Subject: Small tethered inspection vehicle

Hello,

We put together inspection kits for harbour authorities, fish farms and dive contractors. We need a small open-frame underwater vehicle (ROV) on a tether, with a camera and lights, for looking at hulls, piles and nets where a diver costs too much. We expect to take 300 a year and can pay about €4,500 each, without the tether and surface unit.

It works in sea water from −5 to 40 °C, down to 100 m, sealed to IP68. It must fit our 550 × 400 × 300 mm case and weigh no more than 12 kg in air. If the power fails, it should float up slowly. It has to hold its place on any heading in a 0.5 m/s current, with 20 m of tether lying across the flow. The middle of the picture must swing at least 75° up and down. The lights can be aimed by hand, from level to 50° down.

Our surface supply gives 400 V DC, up to 900 W, with data on the same pair. The tether is 6.3 mm across and has an earth core. The stop switch and leakage trip are at the surface. Crews will lift the vehicle by its tether, so allow for a pull of 300 N.

Our tool skids weigh up to 1.2 kg. They need 5 mm holes in each side, 11 mm above the floor, at mid-length and at 50 and 150 mm either way. Our workshops must be able to change a thruster without soldering.

The builder is a small plastics and machining shop with two fitters and ordinary hand tools. It cannot pay for a mould for any piece longer than 250 mm.

Regards,
Purchasing, inspection kits

The designer's answer:

## What the sea and the crew ask

- **Depth:** 1,025 × 9.81 × 100 = 1.0 MPa.
- **Current:** at 0.5 m/s the sea presses with 128 Pa. I take a drag factor of 1.2 and the frame as solid. Sideways the hull takes 0.457 × 0.254 × 1.2 × 128 = 18 N, and diagonally 22 N. Half the tether's drag adds 10 N.
- **Lifting:** 300 N on the tether, about three times the weight.

## Main choices

I estimate 24 N of thrust per unit, still to be tested.

| Question | Taken | Rejected | Why it loses |
|---|---|---|---|
| Thrusters | Four level at 45°, two upright | Two ahead, one athwart, two upright | One athwart gives 24 N; 28 N is needed |
| Frame | HDPE sheet | 4 mm aluminium side plates | They weigh 0.84 kg in water, which takes another litre of foam |
| Housing | Aluminium tube | Acrylic tube | 95 W through 5 mm of acrylic under the heat shoes: 95 × 0.005 / (0.2 × 0.014) = 170 K |
| Motors | Flooded | Dry, with shaft seals | Six turning seals against 1.0 MPa |

The worst heading is diagonal, where only two level thrusters pull: 32 / 2 = 16 N each. Thrust and torque both follow speed squared, so this takes 0.3 × 16 / 24 = 0.20 N m. The motor gives 0.3 N m lasting and 0.37 peak. It drives directly, without a reducer.

## A frame that nearly floats

Two 10 mm side plates carry four decks and a bottom panel of 12.7 mm sheet, and a stern bar of 25 mm sheet. HDPE is lighter than sea water and needs no mould, which serves the price and the 250 mm limit. The four decks are one shape, turned over or round. M5 inserts of 7 mm sit in the panel edges with 2.85 mm of plastic on each side.

Four foam cores, 2.8 litres in all, lie high under the fairings. Four steel ballast blocks lie low, so the vehicle stays upright.

## One dry tube

The tube is 112 mm outside and 102 inside. At the seal lands, hoop stress is 1.0 × 112 / (2 × 4.5) = 12 MPa. The wall is set by the locking-cord groove, which leaves 2.5 mm.

The flat rear cap has 14 ports. Taken as thin as it is under its seal grooves, it sees 1.24 × (41 / 5.85)² = 61 MPa. The webs between the inner ports are 8.2 mm of an 18.4 mm pitch, which raises this to about 140 MPa. 6061-T6 yields at about 240 MPa.

The electronics stand on a 4 mm aluminium tray. Two shoes, wedged against the bare bore, pass its heat to the sea.

The plastic frame grows and shrinks more than the tube. From 20 to −5 °C, over the 305 mm between the cradles' screws, the difference is (150 − 23) × 10⁻⁶ × 305 × 25 = 0.97 mm. The front clips therefore slide 1 mm each way, and the rear ones are fixed.

## Thrusters that run wet

A 76 mm propeller turns in a 78 mm throat. The rotor base drives it directly, so the shaft carries no driving torque. It guides the rotor and, running astern, takes the thrust to its collar. Two plastic bushes run in water; 24 N on the 64 mm² thrust face is 0.4 MPa, rubbing at about 1.7 m/s, so their wear must be tested. All six ducts share one four-screw pad, which fits under a deck or on a side plate.

## Looking and lighting

The camera tilts about the dome's centre. Its lens sweeps a 36.5 mm radius inside a 42 mm dome. Camera and bracket need about 0.005 N m; the servo gives 0.06. Each lamp pivots on one screw, and a second runs in an arc slot; both then clamp it.

## A tether that lifts

The tether takes 2.75 turns round a thimble. With friction of 0.2, e^(0.2 × 17.3) = 32, so 300 N falls to 9 N at the next clip. A clamp on the incoming tether stops the turns slackening. If the clamp alone took a lift, it would bend the bottom panel's rear member: 172 N × 95 mm / 1,230 mm³ = 13 MPa, against about 25 MPa at yield.

Pulled straight up from the clamp, the tether would press on the cables behind the cap, and one of them carries 400 V. A bar across the stern, 34 × 25 mm, therefore lies just above the tether. Its lower after edge is rounded to 19 mm, three tether diameters, and the tether rises from it 19 mm clear of the cables. At 300 N the tether presses the bar up and ahead with 300 N each way. Over the 320 mm between the side plates that is 300 × 320 / 4 = 24,000 N mm each way, or 16 MPa at the worst edge of the lopsided section. In HDPE the bar and its screws weigh 0.25 kg in air and lift about 7 g in water, so the trim stands. Its top reaches 3 mm into the rear jets, about 1% of their area.

## Pieces, materials and processes

| Pieces | Material | Process and what it asks |
|---|---|---|
| Side plates, decks, bottom panel | HDPE | Routed; flat outlines, edges drilled in a jig |
| Stern bar | HDPE | Sawn from 25 mm sheet; after edges rounded with a router, ends drilled in a jig |
| Fairings | ASA | Moulded; 2° draft, posts cemented in separately |
| Fairing posts | ABS | Sawn rod |
| Foam cores | Subsea urethane foam | Routed |
| Ducts, liners, bases, nose and tail cones, propellers | PC | Moulded, as 1,800 thrusters a year repay the tools; even walls, draft |
| Rotor base, shaft, collar | 316 stainless | Turned; shaft ground |
| Flux ring | 430 stainless | Turned, epoxy-coated |
| Tube, flanges, dome ring, cap, port fittings, lamp bodies | 6061-T6 | Turned, then milled or drilled; anodised |
| Reflectors, tray rods | 6061-T6 | Turned |
| Cradles, clips | 6061-T6 | Milled, anodised |
| Dome; lamp windows | PC | Moulded; routed |
| Tray, shelf, bulkhead | 5052-H32 | Laser-cut from one sheet |
| Heat shoes | 6063-T6 | Sawn extrusion |
| Tray ring; thimble | Acetal | Laser-cut; turned |
| Camera bracket, straps, lamp saddles, tether clamp | PA12 | Powder-printed, no tooling |
| Ballast | 316 stainless | Sawn, tapped |
| Power and controller boards | FR4 | Etched, populated |

## Bought parts and wiring

Bought: motor stators and magnets, bushes, seals, servo, camera, computer, modem, converter, speed controllers, LED modules, sensors, connector and fasteners.

The converter makes 15 V. It can give 60 A, or 10 A for each thruster. It loses 68 W itself and the modem takes 3 W, so a 900 W supply leaves (900 − 71) / 15 = 55 A before the tether's own loss. The controller therefore eases the thrusters to hold the vehicle to 50 A, which leaves 900 − 71 − 750 = 79 W for that loss. Thruster cables run along the side plates and under the rear decks to the cap. Each is potted into its own port fitting and ends inside in a screw plug. Lamp cables follow the bottom panel. There are no hoses.

## Building and opening it

Level thrusters, decks, bottom panel and stern bar are built first and joined by the side plates. The upright thrusters and the lamps follow. The housing is then lowered into its cradles, the floats go on, and the last cables are tied.

To service the electronics, switch off at the surface, unplug the tether, take off the rear floats, cut the cable ties that pass through the decks under them, undo the four screws that hold the clips to the cradles, lift out the housing, draw the front cord and take off the dome end. Release both wedge screws and the earth leads on the tube's stud, draw the rear cord, and pull the tray out astern.

## Check against the brief

| Target | Verdict |
|---|---|
| Case 550 × 400 × 300 mm | Met: 469 × 346 × 254 over stern bar and screw heads |
| 12 kg | Met: 10.75 kg, estimated |
| 100 m, IP68 | Tube and cap strength met by calculation; dome, lamps and sealing to be tested |
| −5 to 40 °C | To be tested: the clips' travel has almost nothing to spare at −5 °C, so it must be lengthened, and the converter's base is estimated near 70 °C in a 40 °C sea, to be checked against its maker's limit |
| Sea water | Anodising, barrier paste and a zinc anode guard the aluminium; corrosion to be tested |
| Floats up | To be tested in trim; fresh water needs one ballast block off |
| Holds in 0.5 m/s | To be tested; half the level thrusters run astern, where they push less, yet on the diagonal one must still give 16 N |
| Picture ±75° | Met: clear to 83°, then a screw head on the dome ring blocks it |
| Lights level to 50° down | Met: 15° up to 60° down; past 50° the cable must be dressed outboard |
| 400 V, 900 W | Voltage and data met; power to be tested: at 60 A the vehicle would draw 971 W, so the controller eases the thrusters at 50 A, and before release the tether's loss must be checked against the 79 W this leaves |
| 300 N lift | Bending met at 20 °C: 13 MPa in the panel, 16 MPa in the stern bar, against 25; HDPE softens toward 40 °C, so its yield there must be looked up, and the bar thickened if that is too near 16; tether grip to be tested, and the lift itself too: held by its stern, the vehicle hangs nose down, and until it has turned, a tether that leads more than about 8° ahead over the stern bar can still touch the cables behind the cap, one of which carries 400 V; they need a guard, which isn't in the model yet |
| Skid holes | Met: 5 mm, 11 mm above the floor, at mid-length and 50 and 150 mm either way |
| 1.2 kg of tools | To be tested in trim: with the ballast off, they must still displace 0.33 litre, as 1.2 kg less the ballast's 0.86 kg in water leaves 0.34 kg. A steel skid displaces only 1.2 / 7.9 = 0.15 litre, so it must carry foam of its own |
| Thruster change without solder | Met, but the tray must first be drawn out as above, and the rear cap taken off it; for a front level thruster, the front float on that side comes off too |
| Moulds under 250 mm | Met: longest piece 173 mm |
| €4,500 | Not costed, which must be done before release; untooled sheet, one deck shape and one thruster design serve it |
| 300 a year, two fitters, hand tools | Not shown: the hours for each vehicle must be worked out, and the welded earth studs and pressed shafts bought in or tooled for |

Pitch is not driven. It rests on the foam lying above the ballast.

design.py (build123d, millimetres) builds the pieces and their assembly, and ends with product, the parts list, where each made piece names the folder of its shop programs. Its other words: bodies: what moves as one, the first standing still; joins: how the copies of a body hold; joints: a tree, each at 0 in the pose drawn; holds_by: the pair that keeps a setting, or hand, or load; stops: copies that meet at the end of a range; cables: drawn only; order: each copy with the way it comes from, and how far; show: about six seconds of the product at work; carries: the load of its use; yearly: how many are made in a year; spec: the ratings, loads, sizes and flows of such a product; drives: what moves each axis; tools: tool points with their payload; balances: it walks, flies, swims or balances. Part 1 of 4:

FILE: design.py
"""Open-frame inspection ROV with six thrusters, powered through its tether. +x is port, -y is ahead, z is up."""
import math

from build123d import *


# ---------------------------------------------------------------- frame
LENGTH, WIDTH, HEIGHT = 457, 340, 254
PLATE_T, PLATE_CORNER = 10, 27
PANEL_T = 12.7  # half-inch sheet
INNER = WIDTH / 2 - PLATE_T  # inner face of a side plate
DECK_TOP, BOTTOM_TOP = 178, 26
DECK_UNDER, DECK_MID = DECK_TOP - PANEL_T, DECK_TOP - PANEL_T / 2
BOTTOM_UNDER, BOTTOM_MID = BOTTOM_TOP - PANEL_T, BOTTOM_TOP - PANEL_T / 2
HAND_SLOTS = [(-174, 60), (3, 199), (176, 52)]  # middle, length
HAND_SLOT_Z, HAND_SLOT_H, HAND_SLOT_R = 226.5, 26, 11
WINDOW_TOP, WINDOW_R = 161, 6
WINDOW = [(-140, WINDOW_TOP), (-177, 57), (-125, BOTTOM_TOP), (132, BOTTOM_TOP), (186, 54), (149, WINDOW_TOP)]
LEG_CUTOUTS = [((-194.5, 116.5), 9.5, (-199, 87.5), 4.5), ((193.5, 150), 10, (198, 114), 5)]  # two circles each
DECK_BOLTS, DECK_SCREWS = (91, 176), (62, 161)  # M5 and M3, from the middle of the length
BOTTOM_BOLT, BOTTOM_SCREW = 100, 88
STERN_FROM, STERN_TO, STERN_UNDER, STERN_T, STERN_R, STERN_EDGE_R = 206, 240, 51, 25, 19, 4  # the bar holds a lifted tether off the cables behind the cap, and bends it at three diameters
STERN_Z, STERN_BOLT, STERN_SCREW = 66, 212.5, 222.5  # height and places of its M5 and M3
SPARE_MOUNTS = [(-141, 191), (141, 191)]
OPTION_HOLES = {5: [(-143, 246), (-98, 246), *[(y, 11) for y in (-150, -50, 0, 50, 150)]], 4.5: [(-211, 157), (211, 157)], 3.4: [(-30, 195), (30, 195)], 2.5: [(-76, 190), (76, 190)]}
SIDE_TIE_Y, SIDE_TIE_Z, TIE_HOLE = 25, 169, 4.5
LAMP_Y, LAMP_Z, LAMP_PITCH = -185, 45, 19  # pivot screw, and radius of the aiming slot
UPPER_LAMP_Z = 140  # spare place for a second pair of lamps
LAMP_SLOTS = [(LAMP_Z, (-15, 60)), (UPPER_LAMP_Z, (-22, 22))]  # height of the pivot, and degrees below level
CLEAR = {2: 2.4, 2.5: 2.9, 3: 3.4, 4: 4.5, 5: 5.5}  # clearance holes
PITCH = {2: 0.4, 2.5: 0.45, 3: 0.5, 4: 0.7, 5: 0.8}
FRAME_INSERT_D, FRAME_INSERT_L, EDGE_THREAD = 7, 10, 12
DECK_INNER, DECK_END, DECK_CORNER, DECK_SCALLOP, DECK_HORN_R, DECK_START = 59, 214, 18, 49.5, 8, 39
FLOOD_Y, FLOOD_SLOT = 85, (24, 12)  # floods and drains the fairing
DECK_TIE_X, DECK_TIE_Y = (96, 124), (193.5, 208.5)  # pairs of holes under the fairing, for the ties of the cables below the deck
CROSS_FROM, CROSS_TO = 75, 124  # the cross members of the bottom panel
SPINE_W, SPINE_R = 70, 40
BOTTOM_HOLES = [(65, 100), (129, 100), (97, 112), (0, 110), (0, 89)]  # in each quarter
BOTTOM_HOLE = 4.5
BALLAST = (35, 74, 12)  # with the foam, it trims the vehicle to rise slowly
BALLAST_AT, BALLAST_AHEAD, BALLAST_HOLES = (18, 37.5), 24, (-2, 32)  # set ahead, so that it floats level; the holes lie toward the middle

# ---------------------------------------------------------------- floats
FLOAT_X = 110  # middle of the floats, and the axes of the upright thrusters
FAIRING_W, FAIRING_END, FAIRING_H = 97, 213, 73.5
FAIRING_CORNER, FAIRING_SCALLOP, FAIRING_HORN_R, FAIRING_EDGE_R = 19, 49.5, 15, 12
FAIRING_WALL, FAIRING_DRAFT = 2.2, 2
SLIT_ROWS, SLIT_PITCH, SLIT_L, SLIT_W = (76.5, 177), 12, 14, 1.2
FAIRING_POSTS = [(s * 25, y) for y in (68, 190) for s in (1, -1)]  # they stand free of the walls, and take the screws
FAIRING_POST_D, FAIRING_POST_L, FAIRING_PILOT, FAIRING_PILOT_DEPTH, FAIRING_SCREW_HOLE = 8, 70.5, 2, 10, 3.2  # a post is cemented flush with the rim
SOCKET_BORE, SOCKET_WALL, SOCKET_H = FAIRING_POST_D + 0.1, 1.3, 8  # on the roof: cored, with 0.6 of its wall, so that the top does not sink
FOAM_GAP, FOAM_CORNER, FOAM_HORN_R, FOAM_EDGE_R = 4.7, 24, 18, 12
FOAM_H, FOAM_TOP = 55, FAIRING_H - FAIRING_WALL
FOAM_VENT_W, FOAM_VENT_H = 16, 3  # channels that let air out to the slits
FOAM_HOLE, FOAM_RECESS = 8.5, 12  # for a post and its socket

# ---------------------------------------------------------------- thruster: z along its axis toward the tail, 0 at the middle of the pad, which faces +x
PAD_X, MOUNT_CIRCLE = INNER - FLOAT_X, 19
VECTOR_X, VECTOR_Y, VECTOR_ANGLE, UPRIGHT_Z = 95, 145, 45, 196
DUCT_IN, DUCT_OUT, DUCT_PART, THROAT_Z = -26, 17, -20, -15
DUCT_R, DUCT_EXIT_R, THROAT_R = 46, 45, 39
LINER_R, LINER_TO, THROAT_END, DIFFUSER_R, GLUE = (43, 41.9), 5.5, -4, 40.7, 0.03
LUG_R, LUG_W, LUG_L = 48.5, 10, 10  # round the arm screws
PAD_W, PAD_END = 28, 14
PAD_INSERT_D, PAD_INSERT_L, PAD_HOLE_DEPTH, PAD_POCKET_DEPTH = 4.6, 5, 6.5, 5.5
ARM_SCREW_Z, ARM_SCREW_SEAT, ARM_HOLE, ARM_WELL, ARM_PILOT, ARM_PILOT_DEPTH = -20, 46.5, 2.4, 4.6, 1.8, 8
FOOT_W, FOOT_R, FOOT_FROM, FOOT_TO = 7, 43.3, -24.5, -15.5
STRUT_Z, STRUT_CHORD, STRUT_T, STRUT_R, STRUT_ANGLE = 10.5, 10, 4, 43.3, 45
HUB_R, HUB_WALL = 20.5, 2.4
BASE_FROM, BASE_TO, BASE_PART, WEB_FROM, WEB_TO, ARM_T = -35, -22, -29, -32, -29, 4.4
POST_D, POST_SHOULDER_D, POST_END = 10, 12, -7  # bearing tube
LEAD_R, LEAD_ANGLE, LEAD_D, LEAD_HOLE, LEAD_Z = 11.2, 35, 4, 4.2, -38  # the stator's leads come through the web beside the cable
CUP_R, CUP_FROM, CUP_WALL, CUP_RIM = (6.6, 15.8), 5, 1.5, -43.5  # the potting cup, between the collar, the nose cone and its screw wells
SPOUT_W, SPOUT_END, JACKET_END = 12.6, 25, 11  # the cup's spout, and the cut end of the cable's jacket, 14 inside it
NOSE_SCREW_Y, NOSE_SEAT, NOSE_TIP, NOSE_WELL = 14, -38, -60, 5
DRAIN_AT, DRAIN_D = 8, 2.5  # in the nose cone
TAIL_FROM, TAIL_R, TAIL_TIP = 1.5, 20, 40
SHAFT_D, SHAFT_FROM, SHAFT_TO = 5, -40, -1.5
BUSH_OD, BUSH_L, BUSH_FLANGE, BUSH_T = 7, 5, 11, 1
END_PLAY = 0.15  # at each bush
COLLAR_D, COLLAR_L = 12, 6
STATOR_D, STATOR_FROM, STATOR_TO, COIL_H = 28, -21, -10, 2.3
MAGNET_ID, FLUX_ID, FLUX_OD, FLUX_TO = 29, 33.1, 36.1, -2.5
FLUX_ROOM, COAT_ROOM = 0.2, 0.15  # inside the flux ring, for 0.1 of epoxy coat and 0.1 of adhesive; outside, for the coat
ROTOR_PILOT_L, KNURL_RISE = 1, 0.15  # the ring's seat: a plain pilot, and a band that is turned smaller by what its knurl raises
ROTOR_FROM, PROP_SCREW_X = -5.5, 10
PROP_D, PROP_PITCH, BLADES, BLADE_Z, PROP_TO = 76, 66, 3, -9, 0.5
BLADE_ROWS = [(14, 15, 3), (22, 17, 2.8), (30, 20, 2.2), (39, 23, 1.5)]  # radius, chord, thickness
BLADE_EDGE = 0.9
DRAFT, SHUT_OFF = math.tan(math.radians(0.6)), 3.5  # slope of moulded walls; degrees where steel meets steel

# ---------------------------------------------------------------- pressure housing
AXIS_Z = 191.5
TUBE_OD, TUBE_ID, TUBE_L = 112, 102, 294
SEAT_D, SEAT_L = 103, 21  # seal land in each end of the tube
MOUTH_D, MOUTH_L, RAMP_L = 104.8, 5, 2.5  # wider, so that the O-rings pass the cord's groove untouched
CAP_D, CAP_T, LIP_T = 115, 7, 6
CAP_CIRCLE, CAP_SCREWS = 108, 6
SPIGOT_D, STEP_D, SPIGOT_L, FLANGE_BORE = 102.85, 104.6, 20, 82
SEAL_ID, SEAL_CORD, SEAL_GROOVE_D, SEAL_GROOVE_W, SEAL_AT = 95, 3, 98.2, 4, (10, 15.5)  # stretched 3.4 %; places from the tube's end
CORD_D, CORD_AT, CORD_GROOVE_W, CORD_GROOVE_H = 2, 3, 2.4, 1.1
CORD_SLOT = (22, 3)  # under each end of the tube: the cord goes in here, and is drawn out by its tail
CORD_TAB = (13, 20, 2)  # moulded on the cord's tail, for finger and thumb
KEY_PIN, KEY_R, KEY_ANGLE, KEY_NOTCH = (2.5, 8), 54.25, 250, 3  # a pin in each flange and a notch in each end of the tube set the flange's turn
FACE_SEAL_ID, FACE_SEAL_CORD, FACE_GROOVE_W, FACE_GROOVE_H = 90, 2, 2.6, 1.55
PRY_ANGLES, PRY_W, PRY_H, PRY_R = (120, 300), 12, 2, 54
DOME_R, DOME_WALL, DOME_FLANGE_D, DOME_FLANGE_T = 46, 4, 100, 4
RING_BORE, RING_RECESS = 92.8, 101.2
FLANGE_Y = TUBE_L / 2 + LIP_T
CAP_Y = FLANGE_Y + CAP_T
PORT_HOLE, PORT_SEAL_ID, PORT_RINGS = 10.2, 12, (31.5, 13)
SMALL_CORD, SMALL_GROOVE_W, SMALL_GROOVE_H = 1.5, 1.9, 1.15  # O-rings of ports and lamps; the sea presses each against its groove's inner wall
PORT_GROOVE_R = (PORT_SEAL_ID + SMALL_GROOVE_W) / 2
PORTS = [(r * math.sin(math.radians(a)), r * math.cos(math.radians(a))) for r, angles in zip(PORT_RINGS, (range(18, 360, 36), range(90, 450, 90))) for a in angles]
MOTOR_PORTS = (8, 1, 7, 2, 6, 3)  # thrusters 1 to 6
LAMP_PORTS, TETHER_PORT, SENSOR_PORT, VENT_PORT, ANODE_PORT, BLANK_PORTS = (5, 4), 9, 11, 0, 12, (10, 13)
PEN_D, PEN_HEAD, PEN_THREAD, PEN_PITCH, PEN_STEM, PEN_BORE = 17, 12, 10, 1, 12, 7  # M10 x 1
PEN_FLATS, PEN_FLANGE_T = 13, 3  # heads and nuts take one slotted socket, which has room between the ports
PEN_CUP_D, PEN_CUP_L, PEN_NECK_D, PEN_NECK_L, BLANK_HEAD, PORT_NUT_H = 9, 9, 8.6, 2, 7, 3
PEN_JACKET_L, CORE_D, CORE_R, LAMP_CORE_D, LAMP_CORE_R = 8, 2, 1.7, 1.1, 1.3  # the jacket ends in the cup, and the cores go on apart
ANODE_D, ANODE_L = 12, 25
EARTH_AT, EARTH_THREAD = (-45.3, 0), 9  # the earth screw on the inner end of each flange
TUBE_STUD_Y = -122  # the tube's earth stud stands in its bore, to port, between the bulkhead and the front flange
CRADLE_T, CRADLE_R, CRADLE_EAR_X, CRADLE_EAR_T, CRADLE_FILLET = 15, 64.5, 70, 6, 4.5
CRADLE_SEAT_R = CAP_D / 2 + 0.1
CRADLE_SCREW_X, CRADLE_SCREW_PITCH = 65.5, 7.6
CLIP_ANGLE, CLIP_REACH, CLIP_W, CLIP_FOOT, CLIP_H = 30, 8, 8, 8, 18  # the angle is below level
CLIP_PLAY, CRADLE_LEAD_IN = 1, 1  # the front clips slide this far each way, as the frame grows with warmth
SHOULDER_D, SHOULDER_L = 4, CLIP_FOOT + 2 * CLIP_PLAY  # the screws on which they slide

# ---------------------------------------------------------------- tray: sizes along the tube, and up from its axis
ROD_AT, ROD_D, ROD_L, ROD_STUD, ROD_THREAD = 31.5, 6, 216, 8, 10
TRAY_STANDOFF, RING_T, BULKHEAD_T, TRAY_RING_D, TRAY_RING_BORE = 20, 4, 4, 101.4, 76
TRAY_EARTH_Y, TRAY_EARTH_Z, KEY_HOLE = 62, 40.5, 6  # the tray's two earth screws, and the key's way through the ring to the flange's
TRAY_REAR = TUBE_L / 2 - SPIGOT_L - TRAY_STANDOFF - RING_T
TRAY_FRONT = TRAY_REAR - ROD_L
TRAY_T, TRAY_HALF, TENON_FROM, TENON_TO, TONGUE_HALF, TRAY_SLOT = 4, 45, 38, 43, 11, 4.3
TRAY_WINDOW = (22, 20, 56)  # middle, length, height; for the leads that cross over
SHOE_EDGE, SHOE_BAY_TO = 40.5, 46  # the tray is lower where the heat shoes ride on it
SHOE_R, SHOE_WALL, SHOE_ANGLE, SHOE_L, SHOE_Y = TUBE_ID / 2, 4, 29, 136, -37
SHOE_STEM_W, SHOE_STEM_FROM, SHOE_SLOT, SHOE_FLOOR = 10, 31.2, TRAY_T + 0.3, SHOE_EDGE + 1
SHOE_PIN_D, SHOE_PIN_Z, SHOE_PINS, SHOE_SCREW_Z, SHOE_THREAD = 3, 35, (-42, 42), 46, 15
WEDGE_ANGLE, WEDGE_BACK, WEDGE_SPARE, WEDGE_SLOT = 15, 3, 2, SHOE_PIN_D + 0.2  # ramps for the shoes' pins: travel to free a shoe, and travel in hand
DISC, DISC_PAIRS = (8, 4.2, 0.4, 0.2), 3  # DIN 2093 A 8: outside, bore, thickness, cone; nested pairs, in series
WEDGE_SET, WEDGE_PLAY = PITCH[4] / 4, 0.6  # a wedge screw is run down until its springs are flat, then a quarter turn back: 400 N; its nuts then stand clear of the bulkhead
BULKHEAD_WINDOW = (24, 28, 40)  # middle, width, height
LEAK_PROBE, LEAK_AT, LEAK_HOLE = (14, 12, 3), (-12, -40.5), 2.5  # low on the bulkhead
LEAK_SCREW = (LEAK_AT[0], LEAK_AT[1] + LEAK_HOLE)
ESC, ESC_Y, ESC_PITCH = (32, 18, 7), 55, 21
ESC_HEADER, ESC_HEADER_AT, MOTOR_PLUG, MOTOR_PLUG_NOSE = (10, 17, 8.5), 18.5, (10, 15, 11.5), (8, 14, 6)
PLUG_GRIP = 0.05  # a plug is this much larger than its socket, whose springs hold it
STRAP_W, STRAP_T, STRAP_SEAT, STRAP_EAR, STRAP_HOLE_Z = 36, 2, 4.5, 8, 36
SHELF, SHELF_HOLES, SHELF_LIFT = (36, 81), (26, 2 * STRAP_HOLE_Z), 10  # carries the outer three speed controllers
CONVERTER, CONVERTER_Y, CONVERTER_HOLES = (74, 60, 21), -28, (66, 52)
MODEM, MODEM_Y, MODEM_HOLES = (44, 56, 16), -89, (22, 48)
FOOT_T, TERMINAL_W, TERMINAL_FROM, TERMINAL_TO = 2.5, 12, 7, 38  # mounting flange and shrouded terminals of converter and modem
BOARD_T, BOARD_CORNER, BOARD_LIFT, HAT_LIFT = 1.6, 3, 6, 11
POWER_BOARD, POWER_Y, POWER_HOLES = (68, 72), 68, (60, 64)
PI, PI_HOLES, PI_Y, HAT = (85, 56), (58, 49), -78.5, (65, 56)  # Raspberry Pi pattern; far ahead, to keep the compass from the motors' current
ESC_PLUGS = [(x, y) for y in (22, 0, -22) for x in (-22, -12)]  # on the power board
LAMP_PLUGS, FEED_STUDS, LINK_PLUG = [(-30, 11), (-30, -11)], [(27, 8), (27, -8)], (12, 32)  # on the power board
PULSE_PLUGS = [(x, y) for y in (-13, 0, 13) for x in (-28, -21)]  # on the controller
HAT_LINK, HAT_DEPTH, HAT_LEAK, HAT_SERVO = (-12.5, 24), (5, 22), (28, -2), (28, 10)  # on the controller
TILT_Y = -FLANGE_Y - DOME_FLANGE_T  # the centre of the dome
SERVO, SERVO_EARS, SERVO_HOLES, SERVO_AXIS, SERVO_DOWN = (22.8, 12.2, 22.7), 32.3, 27.8, 6.1, 15.9  # micro servo
SERVO_MID = SERVO[0] / 2 - SERVO_AXIS
HORN_D, HORN_TOP, HORN_T, HORN_HOLES = 18, 15, 2, 12
BRACKET_AT, BRACKET_T, BRACKET_POST = 14, 2.5, 2.5  # from the tilt axis
CAMERA, CAMERA_HOLES, LENS_D, LENS_L = 38, 32, 14, 15
CAMERA_HEADER, CAMERA_HEADER_AT = (9, 4, 5), (3, -14.5)  # under the lens, for the ribbon

# ---------------------------------------------------------------- lamp: z ahead, 0 at its pivot screw; the side plate lies toward +x
LAMP_GAP, LAMP_D, LAMP_RIM_D = 4, 30, 35
LAMP_X = INNER - LAMP_GAP - LAMP_D / 2
LAMP_FRONT, LAMP_RIM_L, LAMP_COLLAR, LAMP_BACK, LAMP_BACK_D = 28, 5, (-20, -12), -30, 27
LAMP_CAVITY_D, LAMP_CAVITY_L, LAMP_BORE, LAMP_THREAD_L = 21, 6, 9, 13
LAMP_WINDOW_T, LAMP_CIRCLE, LAMP_SEAL_ID = 5, 30.4, 23
WINDOW_EDGE_R, WINDOW_NOTCH_W, WINDOW_NOTCH_H = 1.5, 4.4, 2  # the screws' heads lie in notches of the rounded rim
LED_D, LED_T, REFLECTOR_BORE, REFLECTOR_MOUTH = 20, 1.6, 9, 19
RELIEF_D, RELIEF_H = 18, 1.6  # under the reflector, over the driver and its pads
WIRE_SLOT_W, WIRE_SLOT_AT, WIRE_SLOT_DEPTH = 4, 6.5, 4  # the leads' way under the LED board and up through its notch
SADDLE_W, SADDLE_END = 12, 5

# ---------------------------------------------------------------- cables and tether anchor
CABLE_D, LAMP_CABLE_D = 6.3, 4.5
THIMBLE_Y, THIMBLE_D, THIMBLE_CORE, THIMBLE_H, THIMBLE_GROOVE, THIMBLE_EDGE_R, THIMBLE_SCREW_X = 62, 56, 40, 32, 26, 2.5, 10.5
TETHER_R, TETHER_TURNS, TETHER_PITCH = (THIMBLE_CORE + CABLE_D) / 2 + 0.1, 2.75, CABLE_D + 0.1
TETHER_LOW = BOTTOM_TOP + CABLE_D / 2 + 0.1
TETHER_Z = TETHER_LOW + TETHER_TURNS * TETHER_PITCH  # of the top turn, and of the clamp's bore
CLAMP_Y, CLAMP_L, CLAMP_W, CLAMP_BORE, CLAMP_WALL = 92, 36, 42, 5.8, 3  # the clamp on the standing part: its halves close 0.5 under the jacket
CLAMP_BOLT_X, CLAMP_BOLT_AT, TRUMPET_R, TRUMPET_ANGLE = 14, 14, 19, 75  # its mouth leads the tether any way at three diameters or more
PLUG_D, PLUG_L, PLUG_X, PLUG_Y, PLUG_TAIL = 12, 45, -148, 106, 30  # the connector lies by the starboard plate, out of the pull
PCLIP_T, PCLIP_W, PCLIP_LEG, PCLIP_END, PCLIP_BEND, PCLIP_HOLE = 1.2, 10, 8, 13, 1, 4.4  # leg and end: from the side of the bore
PCLIP_TOP, TETHER_CLIP_D = 2 * PCLIP_T + 0.2, 6  # the clip squeezes the tether
SOCKET_CLIP_Y, TAIL_CLIP_X, TAIL_Y = 115, -80, THIMBLE_Y + TETHER_R
LAMP_CLIP_D, LAMP_CLIP_AT = 9.5, [(BALLAST_AT[0], y) for y in (-46, 28)]  # two clips lead the lamp cables aft along the spine
LANE_Z, LOW_LANE_Z, LANE_Y, AFT_LANE_Y, PLATE_LANE_X, LEG_LANE_Y = 162, 155.5, 198, 204.5, 156.7, 212  # the cables' ways under the decks and along the side plates
LEG_TIE_Z = (115, 130)  # through the cut-out of the starboard rear leg
TIE_W, TIE_T = 2.5, 1

LEAD_IN = 0.3  # chamfer at the mouth of a seat

BASE_UP = (Align.CENTER, Align.CENTER, Align.MIN)
BASE_DOWN = (Align.CENTER, Align.CENTER, Align.MAX)
QUARTERS = [(-1, -1), (1, -1), (-1, 1), (1, 1)]


def polar(r, degrees):
    return r * math.cos(math.radians(degrees)), r * math.sin(math.radians(degrees))


def at(origin, z, x=None):
    """A place whose z axis points along z."""
    return Plane(origin=origin, z_dir=z, x_dir=x).location


def half_section(*points):
    """A closed outline of (radius, z) for a revolve; an item of three numbers is a point that an arc passes through."""
    with BuildSketch(Plane.XZ) as sketch:
        with BuildLine():
            last, through = points[0], None
            for point in [*points[1:], points[0]]:
                if len(point) == 3:
                    through = point[:2]
                    continue
                ThreePointArc(last, through, point) if through else Line(last, point)
                last, through = point, None
        make_face()
    return sketch.sketch


def via(r, z):
    return r, z, "arc"


def tapped_hole(size, depth):
    """A blind thread with its core hole, three pitches deeper."""
    Hole(size / 2, depth)
    Hole((size - PITCH[size]) / 2, depth + 3 * PITCH[size])


def lead_in(d):
    """Chamfers the mouth of a bore, at the present places."""
    Cone(d / 2 - LEAD_IN, d / 2 + LEAD_IN, 2 * LEAD_IN, align=BASE_DOWN, mode=Mode.SUBTRACT)


def ring_groove(r):
    """The room of a small O-ring, below z = 0."""
    with BuildPart() as groove:
        Cylinder(r + SMALL_GROOVE_W / 2, SMALL_GROOVE_H, align=BASE_DOWN)
        Hole(r - SMALL_GROOVE_W / 2)
    return groove.part


def mount_holes(x, y, turn=0):
    """The four-hole pattern of a thruster."""
    return [(x + dx, y + dy) for dx, dy in (polar(MOUNT_CIRCLE / 2, turn + a) for a in range(0, 360, 90))]


def grid(size, x=0, y=0):
    return [(x + sx * size[0] / 2, y + sy * size[1] / 2) for sx, sy in QUARTERS]


def near(vertices, *points):
    return [min(vertices, key=lambda v: math.dist((v.X, v.Y), p)) for p in points]


# ================================================================ frame
def side_plate_holes():
    """Diameter: places, as (y, z) of the vehicle."""
    holes = {d: list(places) for d, places in OPTION_HOLES.items()}
    holes[CLEAR[5]] = [(s * y, z) for s in (1, -1) for y, z in [*((y, DECK_MID) for y in DECK_BOLTS), (BOTTOM_BOLT, BOTTOM_MID)]]
    holes[CLEAR[3]] += [(s * y, z) for s in (1, -1) for y, z in [*((y, DECK_MID) for y in DECK_SCREWS), (BOTTOM_SCREW, BOTTOM_MID)]]
    holes[CLEAR[3]] += [p for middle in [(0, UPRIGHT_Z), *SPARE_MOUNTS] for p in mount_holes(*middle)] + [(LAMP_Y, LAMP_Z), (LAMP_Y, UPPER_LAMP_Z)]
    holes[TIE_HOLE] += [(s * SIDE_TIE_Y, SIDE_TIE_Z) for s in (1, -1)]
    holes[CLEAR[5]] += [(STERN_BOLT, STERN_Z)]
    holes[CLEAR[3]] += [(STERN_SCREW, STERN_Z)]
    return holes


def make_side_plate():
    with BuildPart() as plate:
        with BuildSketch():
            RectangleRounded(LENGTH, HEIGHT, PLATE_CORNER, align=(Align.CENTER, Align.MIN))
        extrude(amount=PLATE_T)
        with BuildSketch() as openings:
            Polygon(*WINDOW, align=None)
            fillet(openings.vertices(), WINDOW_R)
            for y, length in HAND_SLOTS:
                with Locations((y, HAND_SLOT_Z)):
                    RectangleRounded(length, HAND_SLOT_H, HAND_SLOT_R)
            for big, big_r, small, small_r in LEG_CUTOUTS:
                way = math.degrees(math.atan2(small[1] - big[1], small[0] - big[0]))
                flank = math.degrees(math.acos((big_r - small_r) / math.dist(big, small)))
                rim = lambda middle, r, a: Vector(middle) + Vector(polar(r, way + a))
                with BuildLine():
                    ThreePointArc(*(rim(big, big_r, a) for a in (flank, 180, -flank)))
                    Line(rim(big, big_r, -flank), rim(small, small_r, -flank))
                    ThreePointArc(*(rim(small, small_r, a) for a in (-flank, 0, flank)))
                    Line(rim(small, small_r, flank), rim(big, big_r, flank))
                make_face()
            for z, (start, end) in LAMP_SLOTS:
                with BuildLine(mode=Mode.PRIVATE):
                    path = CenterArc((LAMP_Y, z), LAMP_PITCH, 180 + start, end - start)
                SlotArc(path, CLEAR[3])
        extrude(amount=PLATE_T, mode=Mode.SUBTRACT)
        for d, places in side_plate_holes().items():
            with Locations(*places):
                Hole(d / 2)
    return plate.part


CRADLE_SCREWS_Y = [CAP_Y - CRADLE_T / 2 + s * CRADLE_SCREW_PITCH / 2 for s in (1, -1)]


def edge_holes(side, bolts, screws):
    """Seats of the M5 inserts, and M3 threads, in the edge of a panel."""
    with Locations(*[at((side * INNER, y, 0), (side, 0, 0)) for y in bolts]):
        Hole(FRAME_INSERT_D / 2, FRAME_INSERT_L + 1)
        lead_in(FRAME_INSERT_D)
    with Locations(*[at((side * INNER, y, 0), (side, 0, 0)) for y in screws]):
        tapped_hole(3, EDGE_THREAD)


DECK_HOLES = {CLEAR[3]: mount_holes(VECTOR_X, VECTOR_Y, VECTOR_ANGLE), FAIRING_SCREW_HOLE: [(FLOAT_X + x, y) for x, y in FAIRING_POSTS],
              TIE_HOLE: [(x, y) for x in DECK_TIE_X for y in DECK_TIE_Y]}


def make_deck_panel():
    """Drawn as the rear port deck; turned over or round, it serves all four corners."""
    with BuildPart() as deck:
        with BuildSketch() as outline:
            with Locations((DECK_INNER, DECK_START)):
                Rectangle(INNER - DECK_INNER, DECK_END - DECK_START, align=Align.MIN)
            with Locations((FLOAT_X, 0)):
                Circle(DECK_SCALLOP, mode=Mode.SUBTRACT)
            fillet(near(outline.vertices(), (DECK_INNER, DECK_END)), DECK_CORNER)
            fillet(near(outline.vertices(), (DECK_INNER, DECK_START)), DECK_HORN_R)
            with Locations((FLOAT_X, FLOOD_Y)):
                SlotOverall(*FLOOD_SLOT, mode=Mode.SUBTRACT)
        extrude(amount=PANEL_T / 2, both=True)
        for d, places in DECK_HOLES.items():
            with Locations(*places):
                Hole(d / 2)
        with Locations(*[(CRADLE_SCREW_X, y) for y in CRADLE_SCREWS_Y]):
            Hole(4 / 2)  # M4
        edge_holes(1, DECK_BOLTS, DECK_SCREWS)
    return deck.part


BALLAST_SCREWS = [(sx * BALLAST_AT[0], sy * (BALLAST_AT[1] - y) - BALLAST_AHEAD) for sx, sy in QUARTERS for y in BALLAST_HOLES]
SOCKET_CLIP_AT, TETHER_CLIP_AT = (PLUG_X + PLUG_D / 2 + PCLIP_LEG, SOCKET_CLIP_Y), (TAIL_CLIP_X, TAIL_Y + TETHER_CLIP_D / 2 + PCLIP_LEG)
THIMBLE_SCREWS, CLAMP_SCREWS = [(s * THIMBLE_SCREW_X, THIMBLE_Y) for s in (1, -1)], [(s * CLAMP_BOLT_X - TETHER_R, CLAMP_Y + CLAMP_BOLT_AT) for s in (1, -1)]
CLIP_THREADS = [*LAMP_CLIP_AT, TETHER_CLIP_AT]


def bottom_panel_holes():
    return sorted({(sx * x, sy * y) for x, y in BOTTOM_HOLES for sx, sy in QUARTERS}) + BALLAST_SCREWS + THIMBLE_SCREWS + CLAMP_SCREWS + [SOCKET_CLIP_AT]


def make_bottom_panel():
    with BuildPart() as panel:
        with BuildSketch() as outline:
            Rectangle(2 * INNER, 2 * CROSS_TO)
            with Locations((INNER, 0), (-INNER, 0)):
                RectangleRounded(2 * INNER - SPINE_W, 2 * CROSS_FROM, SPINE_R, mode=Mode.SUBTRACT)
        extrude(amount=PANEL_T / 2, both=True)
        with Locations(*bottom_panel_holes()):
            Hole(BOTTOM_HOLE / 2)
        with Locations(*CLIP_THREADS):
            Hole(4 / 2)  # M4
        for side in (1, -1):
            edge_holes(side, (BOTTOM_BOLT, -BOTTOM_BOLT), (BOTTOM_SCREW, -BOTTOM_SCREW))
    return panel.part


def make_stern_bar():
    """A lifted tether bends round its lower after edge; z = 0 is the height of its bolts."""
    with BuildPart() as bar:
        with Locations((0, STERN_FROM, STERN_UNDER - STERN_Z)):
            Box(2 * INNER, STERN_TO - STERN_FROM, STERN_T, align=(Align.CENTER, Align.MIN, Align.MIN))
        fillet(bar.edges().filter_by(Axis.X).group_by(Axis.Y)[-1].sort_by(Axis.Z)[0], STERN_R)
        fillet(bar.edges().filter_by(Axis.X).group_by(Axis.Z)[-1].sort_by(Axis.Y)[-1], STERN_EDGE_R)
        for side in (1, -1):
            edge_holes(side, (STERN_BOLT,), (STERN_SCREW,))
    return bar.part


def make_ballast():
    with BuildPart() as weight:
        Box(*BALLAST, align=BASE_DOWN)
        with Locations(*[(0, y) for y in BALLAST_HOLES]):
            Hole(4 / 2)  # M4
    return weight.part


CLIP_SCREWS = [polar(CAP_CIRCLE / 2 + CLIP_REACH, a) for a in (-CLIP_ANGLE, 180 + CLIP_ANGLE)]
CRADLE_TOP = DECK_UNDER - AXIS_Z


def make_cradle():
    """About the tube's axis; z = 0 is the face on which the clips bear."""
    with BuildPart() as cradle:
        with BuildSketch() as outline:
            Circle(CRADLE_R)
            with Locations((0, CRADLE_TOP)):
                Rectangle(2 * CRADLE_EAR_X, CRADLE_EAR_T, align=(Align.CENTER, Align.MAX))
                Rectangle(2 * CRADLE_EAR_X, 2 * CRADLE_R, align=(Align.CENTER, Align.MIN), mode=Mode.SUBTRACT)
            Circle(CRADLE_SEAT_R, mode=Mode.SUBTRACT)
            fillet(near(outline.vertices(), *[(s * CRADLE_SEAT_R, CRADLE_TOP - CRADLE_EAR_T) for s in (1, -1)]), CRADLE_FILLET)
        extrude(amount=-CRADLE_T)
        chamfer(cradle.faces().sort_by(Axis.Z)[-1].edges().filter_by(Axis.X).group_by(Axis.Y)[-1], CRADLE_LEAD_IN)
        with Locations(*CLIP_SCREWS):
            Hole(3 / 2)  # M3
        with Locations(*[at((s * CRADLE_SCREW_X, CRADLE_TOP, y - CAP_Y), (0, 1, 0)) for s in (1, -1) for y in CRADLE_SCREWS_Y]):
            Hole(CLEAR[4] / 2, CRADLE_EAR_T)
    return cradle.part


CLIP_STEP_AT = 3  # from the post: the sliding clip's foot stands off the cradle beyond this


def clip_body(play, hole):
    with BuildPart() as clip:
        with BuildSketch():
            with Locations((CLIP_REACH / 2, 0)):
                SlotCenterToCenter(CLIP_REACH, CLIP_W)
        extrude(amount=CLIP_FOOT + play)
        Cylinder(CLIP_W / 2, CLIP_H, align=BASE_UP)
        if play:
            with Locations((CLIP_STEP_AT, 0)):
                Box(2 * CLIP_REACH, CLIP_W, play, align=(Align.MIN, Align.CENTER, Align.MIN), mode=Mode.SUBTRACT)
        Hole(CLEAR[3] / 2)
        with Locations((CLIP_REACH, 0)):
            Hole(hole / 2)
    return clip.part


SLIDING_HOLE = SHOULDER_D + 0.2


def make_housing_clip():
    return clip_body(0, CLEAR[3])


def make_sliding_clip():
    return clip_body(CLIP_PLAY, SLIDING_HOLE)


# ================================================================ floats
def float_outline(inset, z, corner=None, horn=None):
    """Plan of a float, inset from the fairing's rim; the origin is the axis of the upright thruster."""
    half, end, scallop = FAIRING_W / 2 - inset, FAIRING_END - inset, FAIRING_SCALLOP + inset
    corner, horn = corner or FAIRING_CORNER - inset, horn or FAIRING_HORN_R - inset
    horn_y = math.sqrt((scallop + horn) ** 2 - (half - horn) ** 2)
    touch_x, touch_y = (v * scallop / (scallop + horn) for v in (half - horn, horn_y))
    with BuildSketch(Plane.XY.offset(z)) as sketch:
        with BuildLine():
            ThreePointArc((-touch_x, touch_y), (0, scallop), (touch_x, touch_y))
            RadiusArc((touch_x, touch_y), (half, horn_y), -horn)
            Line((half, horn_y), (half, end - corner))
            RadiusArc((half, end - corner), (half - corner, end), -corner)
            Line((half - corner, end), (corner - half, end))
            RadiusArc((corner - half, end), (-half, end - corner), -corner)
            Line((-half, end - corner), (-half, horn_y))
            RadiusArc((-half, horn_y), (-touch_x, touch_y), -horn)
        make_face()
    return sketch.sketch


def fairing_body(inset):
    """The fairing's outside, or with its wall as inset, the room in it."""
    with BuildPart() as body:
        extrude(float_outline(inset, 0), amount=FAIRING_H - inset, dir=(0, 0, 1), taper=FAIRING_DRAFT)
        fillet(body.faces().sort_by(Axis.Z)[-1].edges(), FAIRING_EDGE_R - inset)
    return body.part


def make_fairing():
    outside, room = fairing_body(0), fairing_body(FAIRING_WALL)
    bore, outer, taper = SOCKET_BORE / 2, SOCKET_BORE / 2 + SOCKET_WALL, DRAFT * SOCKET_H
    with BuildPart() as fairing:
        add(outside)
        add(room, mode=Mode.SUBTRACT)
        with Locations(*[(x, y, FOAM_TOP) for x, y in FAIRING_POSTS]):
            Cone(outer - taper, outer, SOCKET_H, align=BASE_DOWN)
            Cone(bore + taper, bore, SOCKET_H, align=BASE_DOWN, mode=Mode.SUBTRACT)
        with BuildSketch(Plane.XY.offset(FAIRING_H)):
            with Locations(*[(k * SLIT_PITCH, y) for y in SLIT_ROWS for k in (-1, 0, 1)]):
                SlotOverall(SLIT_L, SLIT_W, rotation=90)
        extrude(amount=-FAIRING_WALL, mode=Mode.SUBTRACT)
    return fairing.part


def make_fairing_post():
    """Cemented in a socket of the roof: moulded in one with the fairing, a post so tall would sink its face."""
    with BuildPart() as post:
        Cylinder(FAIRING_POST_D / 2, FAIRING_POST_L, align=BASE_UP)
        with Locations(at((0, 0, 0), (0, 0, -1))):
            Hole(FAIRING_PILOT / 2, FAIRING_PILOT_DEPTH)
    return post.part


def make_foam_core():
    with BuildPart() as foam:
        extrude(float_outline(FOAM_GAP, 0, FOAM_CORNER, FOAM_HORN_R), amount=FOAM_H, dir=(0, 0, 1))
        fillet(foam.faces().sort_by(Axis.Z)[-1].edges(), FOAM_EDGE_R)
        with Locations(*[(0, y, FOAM_H) for y in SLIT_ROWS]):
            Box(FAIRING_W, FOAM_VENT_W, FOAM_VENT_H, align=BASE_DOWN, mode=Mode.SUBTRACT)
        with Locations(*[(x, y, FOAM_H) for x, y in FAIRING_POSTS]):
            CounterBoreHole(FOAM_HOLE / 2, FOAM_RECESS / 2, SOCKET_H + 1)
            with Locations((0, 0, -SOCKET_H - 1)):
                Cone(0, FOAM_RECESS / 2, 0.3 * FOAM_RECESS, align=BASE_DOWN, mode=Mode.SUBTRACT)  # the drill's point
    return foam.part


# ================================================================ thruster
def radial(r, z, degrees):
    """A place on the thruster's side, facing outward."""
    return at((*polar(r, degrees), z), (*polar(1, degrees), 0), (0, 0, 1))


PAD_HOLES = [at((PAD_X, y, z), (1, 0, 0)) for y, z in mount_holes(0, 0)]


def pad_coring():
    """A star-shaped pocket between the inserts, and a slot in the pad's inlet end."""
    with BuildPart() as pocket:
        for turn in (45, -45):
            with BuildSketch(Plane.YZ.offset(PAD_X)):
                SlotOverall(21, 4.2, rotation=turn)
            extrude(amount=-PAD_POCKET_DEPTH, taper=1)
        with Locations(at((PAD_X, 0, 0), (1, 0, 0))):
            Cone(4.6, 4.75, PAD_POCKET_DEPTH, align=BASE_DOWN)
        with BuildSketch(Plane.YZ.offset(PAD_X)):
            with Locations((0, -14.7)):
                SlotOverall(7, 2.4)
        extrude(amount=-4.5, taper=1)
    return pocket.part


def foot_recesses(draft=0.6):
    """Seats for the four feet of the base, open toward the inlet."""
    with BuildPart() as recesses:
        with BuildSketch(Plane.XY.offset(FOOT_TO)):
            with PolarLocations(FOOT_R + 0.05, 4):
                Rectangle(8, FOOT_W + 0.2, align=(Align.MAX, Align.CENTER))
        extrude(amount=DUCT_IN - FOOT_TO, taper=-draft)
    return recesses.part


def make_duct():
    with BuildPart() as duct:
        revolve(half_section(
            (LINER_R[0] + GLUE, DUCT_IN), (44.4, DUCT_IN), via(45.4, -25.6), (DUCT_R - 0.1, -24.5), (DUCT_R, DUCT_PART),  # lip
            (DUCT_EXIT_R, DUCT_OUT - 1.2), via(44.6, 16.7), (43.8, DUCT_OUT), (42.6, DUCT_OUT),  # outer wall and trailing edge
            (DIFFUSER_R, LINER_TO), (LINER_R[1] + GLUE, LINER_TO)), axis=Axis.Z)  # diffuser, and the step for the liner
        with PolarLocations(0, 3, 90, 270):
            add(foot(LUG_R, ARM_SCREW_Z, LUG_W, LUG_L, 4, 8))
        with BuildSketch(Plane.YZ.offset(PAD_X)) as pad:
            Polygon((-5, DUCT_IN + 1.7), (5, DUCT_IN + 1.7), (6, -11), (PAD_W / 2, -4), (PAD_W / 2, 4), (4, PAD_END), (-4, PAD_END), (-PAD_W / 2, 4), (-PAD_W / 2, -4), (-6, -11), align=None)
            fillet(pad.vertices(), 3)
        extrude(amount=-6.8, taper=-2)
        with Locations(*PAD_HOLES):
            Hole(PAD_INSERT_D / 2, PAD_HOLE_DEPTH)
        add([pad_coring(), foot_recesses()], mode=Mode.SUBTRACT)
        with BuildSketch(Plane.XY.offset(LINER_TO)):  # slots for the struts of the tail cone
            with PolarLocations(STRUT_R + GLUE, 4, STRUT_ANGLE):
                Rectangle(8, STRUT_T + 0.1, align=(Align.MAX, Align.CENTER))
        extrude(amount=STRUT_CHORD + 2, taper=-0.6, mode=Mode.SUBTRACT)
        with Locations(*[radial(PAD_X, ARM_SCREW_Z, a) for a in range(0, 360, 90)]):
            CounterBoreHole(ARM_HOLE / 2, ARM_WELL / 2, PAD_X - ARM_SCREW_SEAT, PAD_X - FOOT_R + 1)
    return duct.part


def make_duct_liner():  # bell mouth and throat are a moulding of their own, for even walls
    with BuildPart() as liner:
        revolve(half_section((THROAT_R, THROAT_Z), via(THROAT_R + 0.9, -21.5), (LINER_R[0] - 1, DUCT_IN), (LINER_R[0], DUCT_IN), (LINER_R[1], LINER_TO), (DIFFUSER_R, LINER_TO), (THROAT_R + 0.15, THROAT_END)), axis=Axis.Z)
        add(foot_recesses(SHUT_OFF), mode=Mode.SUBTRACT)
    return liner.part


def strut_section(x, z, chord, thickness, land):
    """A streamlined section across a radial arm, widest at z."""
    with BuildSketch(Plane.YZ.offset(x)) as sketch:
        with BuildLine():
            for s in (1, -1):
                edge, shoulder, widest = (s * land / 2, chord / 2), (s * (0.4 * thickness + 0.1 * land), chord / 4), (s * thickness / 2, 0)
                Polyline(*[(y, z + dz) for y, dz in (edge, shoulder, widest, (shoulder[0], -shoulder[1]), (edge[0], -edge[1]))])
                Line((-land / 2, z + s * chord / 2), (land / 2, z + s * chord / 2))
        make_face()
    return sketch.sketch


def foot(r, z, width, height, depth, draft=0.6):
    """The block at the end of an arm, drafted both ways from its middle."""
    with BuildPart() as block:
        with BuildSketch(Plane.XY.offset(z)):
            with Locations((r - depth / 2, 0)):
                Rectangle(depth, width)
        extrude(amount=height / 2, both=True, taper=draft)
    return block.part


ARM_ROOT, ARM_TIP = HUB_R - 1.5, FOOT_R - 3
BUSH_SEATS = [at((0, 0, WEB_FROM), (0, 0, -1)), Pos(0, 0, POST_END)]


def pilot_pin():
    """The drafted hole for a thread-forming screw, below z = 0."""
    taper = DRAFT * ARM_PILOT_DEPTH / 2
    with BuildPart() as pin:
        Cone(ARM_PILOT / 2 - taper, ARM_PILOT / 2 + taper, ARM_PILOT_DEPTH, align=BASE_DOWN)
    return pin.part


LEAD_AT = polar(LEAD_R, LEAD_ANGLE)


def cup_outline(inset, z):
    """Plan of the potting cup, inset from its outside: a crescent round the collar, and the spout."""
    with BuildSketch(Plane.XY.offset(z)) as sketch:
        Circle(CUP_R[1] - inset)
        Rectangle(SPOUT_END - inset, SPOUT_W - 2 * inset, align=(Align.MIN, Align.CENTER))
        Circle(CUP_R[0] + inset, mode=Mode.SUBTRACT)
        with Locations((CUP_FROM + inset, 0)):
            Rectangle(2 * HUB_R, 2 * HUB_R, align=(Align.MAX, Align.CENTER), mode=Mode.SUBTRACT)
        fillet(sketch.vertices(), 1)
    return sketch.sketch


def cup_room(play=0):
    """The inside of the cup, and the notch in its spout in which the cable is laid."""
    w = CABLE_D / 2 + 0.1 - play
    with BuildPart() as room:
        extrude(cup_outline(CUP_WALL + play, WEB_FROM), amount=WEB_FROM - CUP_RIM, dir=(0, 0, -1), taper=-0.6)
        with BuildSketch(Plane.YZ.offset(SPOUT_END)):
            with BuildLine():
                Polyline((-w, LEAD_Z), (-w - 0.3, CUP_RIM), (w + 0.3, CUP_RIM), (w, LEAD_Z))
                ThreePointArc((w, LEAD_Z), (0, LEAD_Z + w), (-w, LEAD_Z))
            make_face()
        extrude(amount=2 * CUP_WALL, dir=(-1, 0, 0))
    return room.part


def make_thruster_base():
    bore, inside = (SHAFT_D + 0.8) / 2, HUB_R - HUB_WALL
    with BuildPart() as arm:
        loft([strut_section(ARM_ROOT, BASE_PART, 11.5, ARM_T, 1.6), strut_section(ARM_TIP, ARM_SCREW_Z, 8, ARM_T, 1.6)])
        add(foot(FOOT_R, ARM_SCREW_Z, FOOT_W, FOOT_TO - FOOT_FROM, 4.2))
        add(radial(FOOT_R, ARM_SCREW_Z, 0) * pilot_pin(), mode=Mode.SUBTRACT)
    with BuildPart() as base:
        revolve(half_section(
            (BUSH_OD / 2, WEB_FROM), (inside - 0.1, WEB_FROM), (inside, BASE_FROM), (HUB_R - 0.1, BASE_FROM), (HUB_R, BASE_PART), (HUB_R - 0.1, BASE_TO), (inside, BASE_TO), (inside - 0.1, WEB_TO),  # hub and web
            (POST_SHOULDER_D / 2 + 0.1, WEB_TO), (POST_SHOULDER_D / 2, STATOR_FROM), (POST_D / 2 - 0.02, STATOR_FROM), (POST_D / 2 - 0.15, POST_END),  # bearing tube
            (BUSH_OD / 2, POST_END), (BUSH_OD / 2, POST_END - BUSH_L), (bore, POST_END - BUSH_L), (bore + 0.15, WEB_FROM + BUSH_L), (BUSH_OD / 2, WEB_FROM + BUSH_L)), axis=Axis.Z)
        with PolarLocations(0, 4):
            add(arm.part)
        with Locations(*[(0, s * NOSE_SCREW_Y, BASE_FROM) for s in (1, -1)]):  # bosses for the nose cone
            Cone(2.4, 2.5, WEB_FROM - BASE_FROM, align=BASE_UP)
            with Locations((0, 0, WEB_TO - BASE_FROM)):
                Cone(2.5, 2.4, 3.5, align=BASE_UP)
            add(Rot(180, 0, 0) * pilot_pin(), mode=Mode.SUBTRACT)
        extrude(cup_outline(0, BASE_PART), amount=BASE_PART - CUP_RIM, dir=(0, 0, -1), taper=0.6)
        add(cup_room(), mode=Mode.SUBTRACT)
        with Locations((*LEAD_AT, WEB_TO)):
            Hole(LEAD_HOLE / 2, WEB_TO - WEB_FROM)
        with Locations(*BUSH_SEATS):
            lead_in(BUSH_OD)
    return base.part


def cable_notch():
    """The way out of the nose cone for the potting cup's spout."""
    w, floor = SPOUT_W / 2 + 0.2, CUP_RIM - 0.3
    with BuildSketch(Plane.YZ.offset(JACKET_END)) as notch:
        Polygon((-w, floor), (w, floor), (w + 0.5, BASE_FROM), (-w - 0.5, BASE_FROM), align=None)
        fillet(notch.vertices().group_by(Axis.Y)[0], 0.6)
    return notch.sketch


def make_nose_cone():
    r, waist = HUB_R - 0.1, BASE_FROM - 3
    outside = [(r, BASE_FROM), (r - 0.1, waist), via(14.6, -51.5), (2.5, NOSE_TIP + 0.5), via(1.3, NOSE_TIP + 0.1), (0, NOSE_TIP)]
    with BuildPart() as nose:
        revolve(half_section(*outside, (0, NOSE_TIP + 2.5), via(12.9, -49.8), (r - 0.1 - HUB_WALL, waist), (r - HUB_WALL, BASE_FROM)), axis=Axis.Z)
        with Locations(*[(0, s * NOSE_SCREW_Y, BASE_FROM) for s in (1, -1)]):  # walls of the screw wells
            Cone(4.7, 4.5, 20, align=BASE_DOWN)
        revolve(half_section(*outside, (0, BASE_FROM)), axis=Axis.Z, mode=Mode.INTERSECT)
        with Locations(*[(0, s * NOSE_SCREW_Y, NOSE_SEAT) for s in (1, -1)]):
            Cone(NOSE_WELL / 2 + 0.25, NOSE_WELL / 2, 20, align=BASE_DOWN, mode=Mode.SUBTRACT)
            Cylinder(ARM_HOLE / 2, BASE_FROM - NOSE_SEAT, align=BASE_UP, mode=Mode.SUBTRACT)
        with Locations(*[(x, 0, BASE_FROM) for x in (DRAIN_AT, -DRAIN_AT)]):
            Hole(DRAIN_D / 2)
        extrude(cable_notch(), amount=SPOUT_END - JACKET_END, dir=(1, 0, 0), mode=Mode.SUBTRACT)
    return nose.part


def make_tail_cone():
    with BuildPart() as strut:
        extrude(strut_section(TAIL_R - 1.8, STRUT_Z, STRUT_CHORD - 1, STRUT_T - 0.2, 1.4), amount=STRUT_R - TAIL_R, dir=(1, 0, 0))
        add(foot(STRUT_R, STRUT_Z, STRUT_T, STRUT_CHORD, 2.4))
    with BuildPart() as tail:
        with PolarLocations(0, 4, STRUT_ANGLE):
            add(strut.part)
        revolve(half_section((0, TAIL_FROM), (TAIL_R - 0.2, TAIL_FROM), (TAIL_R, STRUT_Z), via(13, 26), (1.2, TAIL_TIP - 0.4), via(0.6, TAIL_TIP - 0.1), (0, TAIL_TIP)), axis=Axis.Z)
        revolve(half_section((0, TAIL_FROM), (TAIL_R - HUB_WALL, TAIL_FROM), (TAIL_R - HUB_WALL - 0.15, STRUT_Z), via(11, 24.7), (1.2, TAIL_TIP - 3.6), (0, TAIL_TIP - 3.6)), axis=Axis.Z, mode=Mode.SUBTRACT)
    return tail.part

def blade_plane(r, hand):
    """At radius r: x runs along the blade's chord."""
    slope = math.atan2(PROP_PITCH, 2 * math.pi * r)
    return Plane(origin=(r, 0, BLADE_Z), x_dir=(0, math.cos(slope), hand * math.sin(slope)), z_dir=(1, 0, 0))


def make_propeller(hand=1):
    with BuildPart() as blade:
        for r, chord, thickness in BLADE_ROWS:
            with BuildSketch(blade_plane(r, hand)):
                with BuildLine():
                    for s in (1, -1):
                        ThreePointArc((-chord / 2, s * BLADE_EDGE / 2), (0, s * thickness / 2), (chord / 2, s * BLADE_EDGE / 2))
                        Line((s * chord / 2, -BLADE_EDGE / 2), (s * chord / 2, BLADE_EDGE / 2))
                make_face()
        loft()
        Cylinder(PROP_D / 2, 60, rotation=(0, 0, 180), mode=Mode.INTERSECT)
    with BuildPart() as propeller:
        revolve(half_section((0, STATOR_FROM), (HUB_R - 0.2, STATOR_FROM), (HUB_R, BLADE_Z), (HUB_R - 0.2, PROP_TO), (0, PROP_TO)), axis=Axis.Z)
        with PolarLocations(0, BLADES, 180 / BLADES):
            add(blade.part)
        with Locations((0, 0, SHAFT_TO)):  # slides over the rotor
            Cone(ROTOR_RIM_D / 2 + 0.35, ROTOR_RIM_D / 2 + 0.1, SHAFT_TO - STATOR_FROM, align=BASE_DOWN, mode=Mode.SUBTRACT)
        with PolarLocations(PROP_SCREW_X, 2):
            Hole(CLEAR[3] / 2)
        with PolarLocations(PROP_SCREW_X, 2, 90):  # cooling vents
            Hole(ROTOR_VENT / 2)
    return propeller.part


def make_left_propeller():
    right = make_propeller()
    with BuildPart() as propeller:
        add(mirror(right, Plane.XZ, mode=Mode.PRIVATE))
    return propeller.part


ROTOR_BOSS = POST_END + BUSH_T + END_PLAY
ROTOR_SEAT_D, ROTOR_RIM_D = FLUX_ID - 2 * FLUX_ROOM, FLUX_OD + 2 * COAT_ROOM
ROTOR_KNURL_D, ROTOR_KNURL_TO = ROTOR_SEAT_D - 2 * KNURL_RISE, FLUX_TO - ROTOR_PILOT_L  # the knurl keys the adhesive
SHAFT_PRESS_D, SHAFT_RUN_D = SHAFT_D + 0.03, SHAFT_D - 0.04  # the press fit is knurled; the shaft runs free in the bushes
ROTOR_VENT, FLUX_CHAMFER = 4, 0.4
ROTOR_OUTSIDE = [(BUSH_FLANGE / 2 - 0.35, ROTOR_BOSS), (BUSH_FLANGE / 2, ROTOR_FROM), (ROTOR_KNURL_D / 2 - 0.3, ROTOR_FROM), (ROTOR_KNURL_D / 2, ROTOR_FROM + 0.3),
                 (ROTOR_KNURL_D / 2, ROTOR_KNURL_TO - KNURL_RISE), (ROTOR_SEAT_D / 2, ROTOR_KNURL_TO), (ROTOR_SEAT_D / 2, FLUX_TO), (ROTOR_RIM_D / 2, FLUX_TO), (ROTOR_RIM_D / 2, SHAFT_TO)]


def make_rotor_base():
    with BuildPart() as rotor:
        revolve(half_section(*ROTOR_OUTSIDE, (SHAFT_D / 2 + LEAD_IN, SHAFT_TO), (SHAFT_D / 2, SHAFT_TO - LEAD_IN), (SHAFT_D / 2, ROTOR_BOSS)), axis=Axis.Z)
        with PolarLocations(PROP_SCREW_X, 2):
            Hole(3 / 2)  # M3
        with PolarLocations(PROP_SCREW_X, 2, 90):
            Hole(ROTOR_VENT / 2)
    return rotor.part


def make_flux_ring():
    """Coated, its bore is 32.9; a mandrel centres it and the magnets on the shaft while the adhesive sets."""
    with BuildPart() as ring:
        with BuildSketch(Plane.XY.offset(STATOR_FROM)):
            Circle(FLUX_OD / 2)
            Circle(FLUX_ID / 2, mode=Mode.SUBTRACT)
        extrude(amount=FLUX_TO - STATOR_FROM)
        chamfer(ring.edges().filter_by(GeomType.CIRCLE).group_by(SortBy.LENGTH)[0], FLUX_CHAMFER)
    return ring.part


COLLAR_TO = WEB_FROM - BUSH_T - END_PLAY
SET_SCREW_Z, SHAFT_FLAT, SHAFT_FLAT_L, SHAFT_CHAMFER, SHAFT_KNURL_L = COLLAR_TO - COLLAR_L + 2.5, 2, 5.5, 0.4, 2.2


def make_shaft():
    with BuildPart() as shaft:
        with Locations((0, 0, SHAFT_FROM)):
            Cylinder(SHAFT_RUN_D / 2, SHAFT_TO - SHAFT_FROM, align=BASE_UP)
        with Locations((0, 0, ROTOR_BOSS)):
            Cylinder(SHAFT_PRESS_D / 2, SHAFT_TO - ROTOR_BOSS, align=BASE_UP)
        ends = shaft.edges().filter_by(GeomType.CIRCLE).sort_by(Axis.Z)
        chamfer([ends[0], ends[-1]], SHAFT_CHAMFER)
        with Locations((-SHAFT_FLAT, 0, SHAFT_FROM)):  # flat for the set screw
            Box(2, SHAFT_D, SHAFT_FLAT_L, align=(Align.MAX, Align.CENTER, Align.MIN), mode=Mode.SUBTRACT)
    return shaft.part


def make_collar():
    with BuildPart() as collar:
        with Locations((0, 0, COLLAR_TO)):
            Cylinder(COLLAR_D / 2, COLLAR_L, align=BASE_DOWN)
            Hole(SHAFT_D / 2)
            lead_in(SHAFT_D)
        with Locations(radial(COLLAR_D / 2, SET_SCREW_Z, 180)):
            Hole(3 / 2, COLLAR_D / 2)  # M3
    return collar.part


def make_stator():
    """Nine wound teeth, potted; its three leads go straight through the base's web."""
    with BuildPart() as stator:
        with BuildSketch(Plane.XY.offset(STATOR_FROM)):
            Circle(STATOR_D / 2)
            with PolarLocations(STATOR_D / 2, 9, 20):
                Rectangle(4, 1.5, mode=Mode.SUBTRACT)
            Circle(POST_D / 2, mode=Mode.SUBTRACT)
        extrude(amount=STATOR_TO - STATOR_FROM)
        with BuildSketch(Plane.XY.offset(STATOR_FROM - COIL_H)):
            with PolarLocations(9.8, 9):
                RectangleRounded(6, 4.6, 1.5)
        extrude(amount=STATOR_TO - STATOR_FROM + 2 * COIL_H)
        with Locations((*LEAD_AT, STATOR_FROM)):
            Cylinder(LEAD_D / 2, STATOR_FROM - LEAD_Z, align=BASE_DOWN)
    return stator.part


def make_splice_potting():
    """The three cores are soldered to the stator's leads and sleeved in the cup's horns; the notch is taped, and the cup is filled to its rim."""
    with BuildPart() as resin:
        add(cup_room(GLUE))
        with Locations(at((SPOUT_END, 0, LEAD_Z), (1, 0, 0))):
            Hole(CABLE_D / 2, SPOUT_END - JACKET_END)
        with Locations((*LEAD_AT, WEB_FROM)):
            Hole(LEAD_D / 2 + GLUE, WEB_FROM - LEAD_Z)
    return resin.part


def make_magnet_ring():
    with BuildPart() as ring:
        with BuildSketch(Plane.XY.offset(STATOR_FROM)):
            Circle(FLUX_ID / 2 - FLUX_ROOM)
            Circle(MAGNET_ID / 2, mode=Mode.SUBTRACT)
            with PolarLocations(MAGNET_ID / 2, 12):  # between the poles
                Rectangle(2.6, 1.2, mode=Mode.SUBTRACT)
        extrude(amount=STATOR_TO - STATOR_FROM + 1)
    return ring.part


def make_bush():
    with BuildPart() as bush:
        Cylinder(BUSH_OD / 2, BUSH_L - BUSH_T, align=BASE_DOWN)
        chamfer(bush.edges().sort_by(Axis.Z)[0], 0.3)
        Cylinder(BUSH_FLANGE / 2, BUSH_T, align=BASE_UP)
        Hole(SHAFT_D / 2)
    return bush.part


# ================================================================ pressure housing: z points out of the tube, y up
TUBE_LAND = [(d / 2, TUBE_L / 2 - depth) for d, depth in ((MOUTH_D + 0.6, 0), (MOUTH_D, 0.8), (MOUTH_D, MOUTH_L), (SEAT_D, MOUTH_L + RAMP_L), (SEAT_D, SEAT_L), (TUBE_ID, SEAT_L + 1))]  # mouth, ramp, seal land, run-out
CORD_GROOVE = [TUBE_L / 2 - CORD_AT + s * CORD_GROOVE_W / 2 for s in (1, -1)]
KEY_AT = polar(KEY_R, KEY_ANGLE)
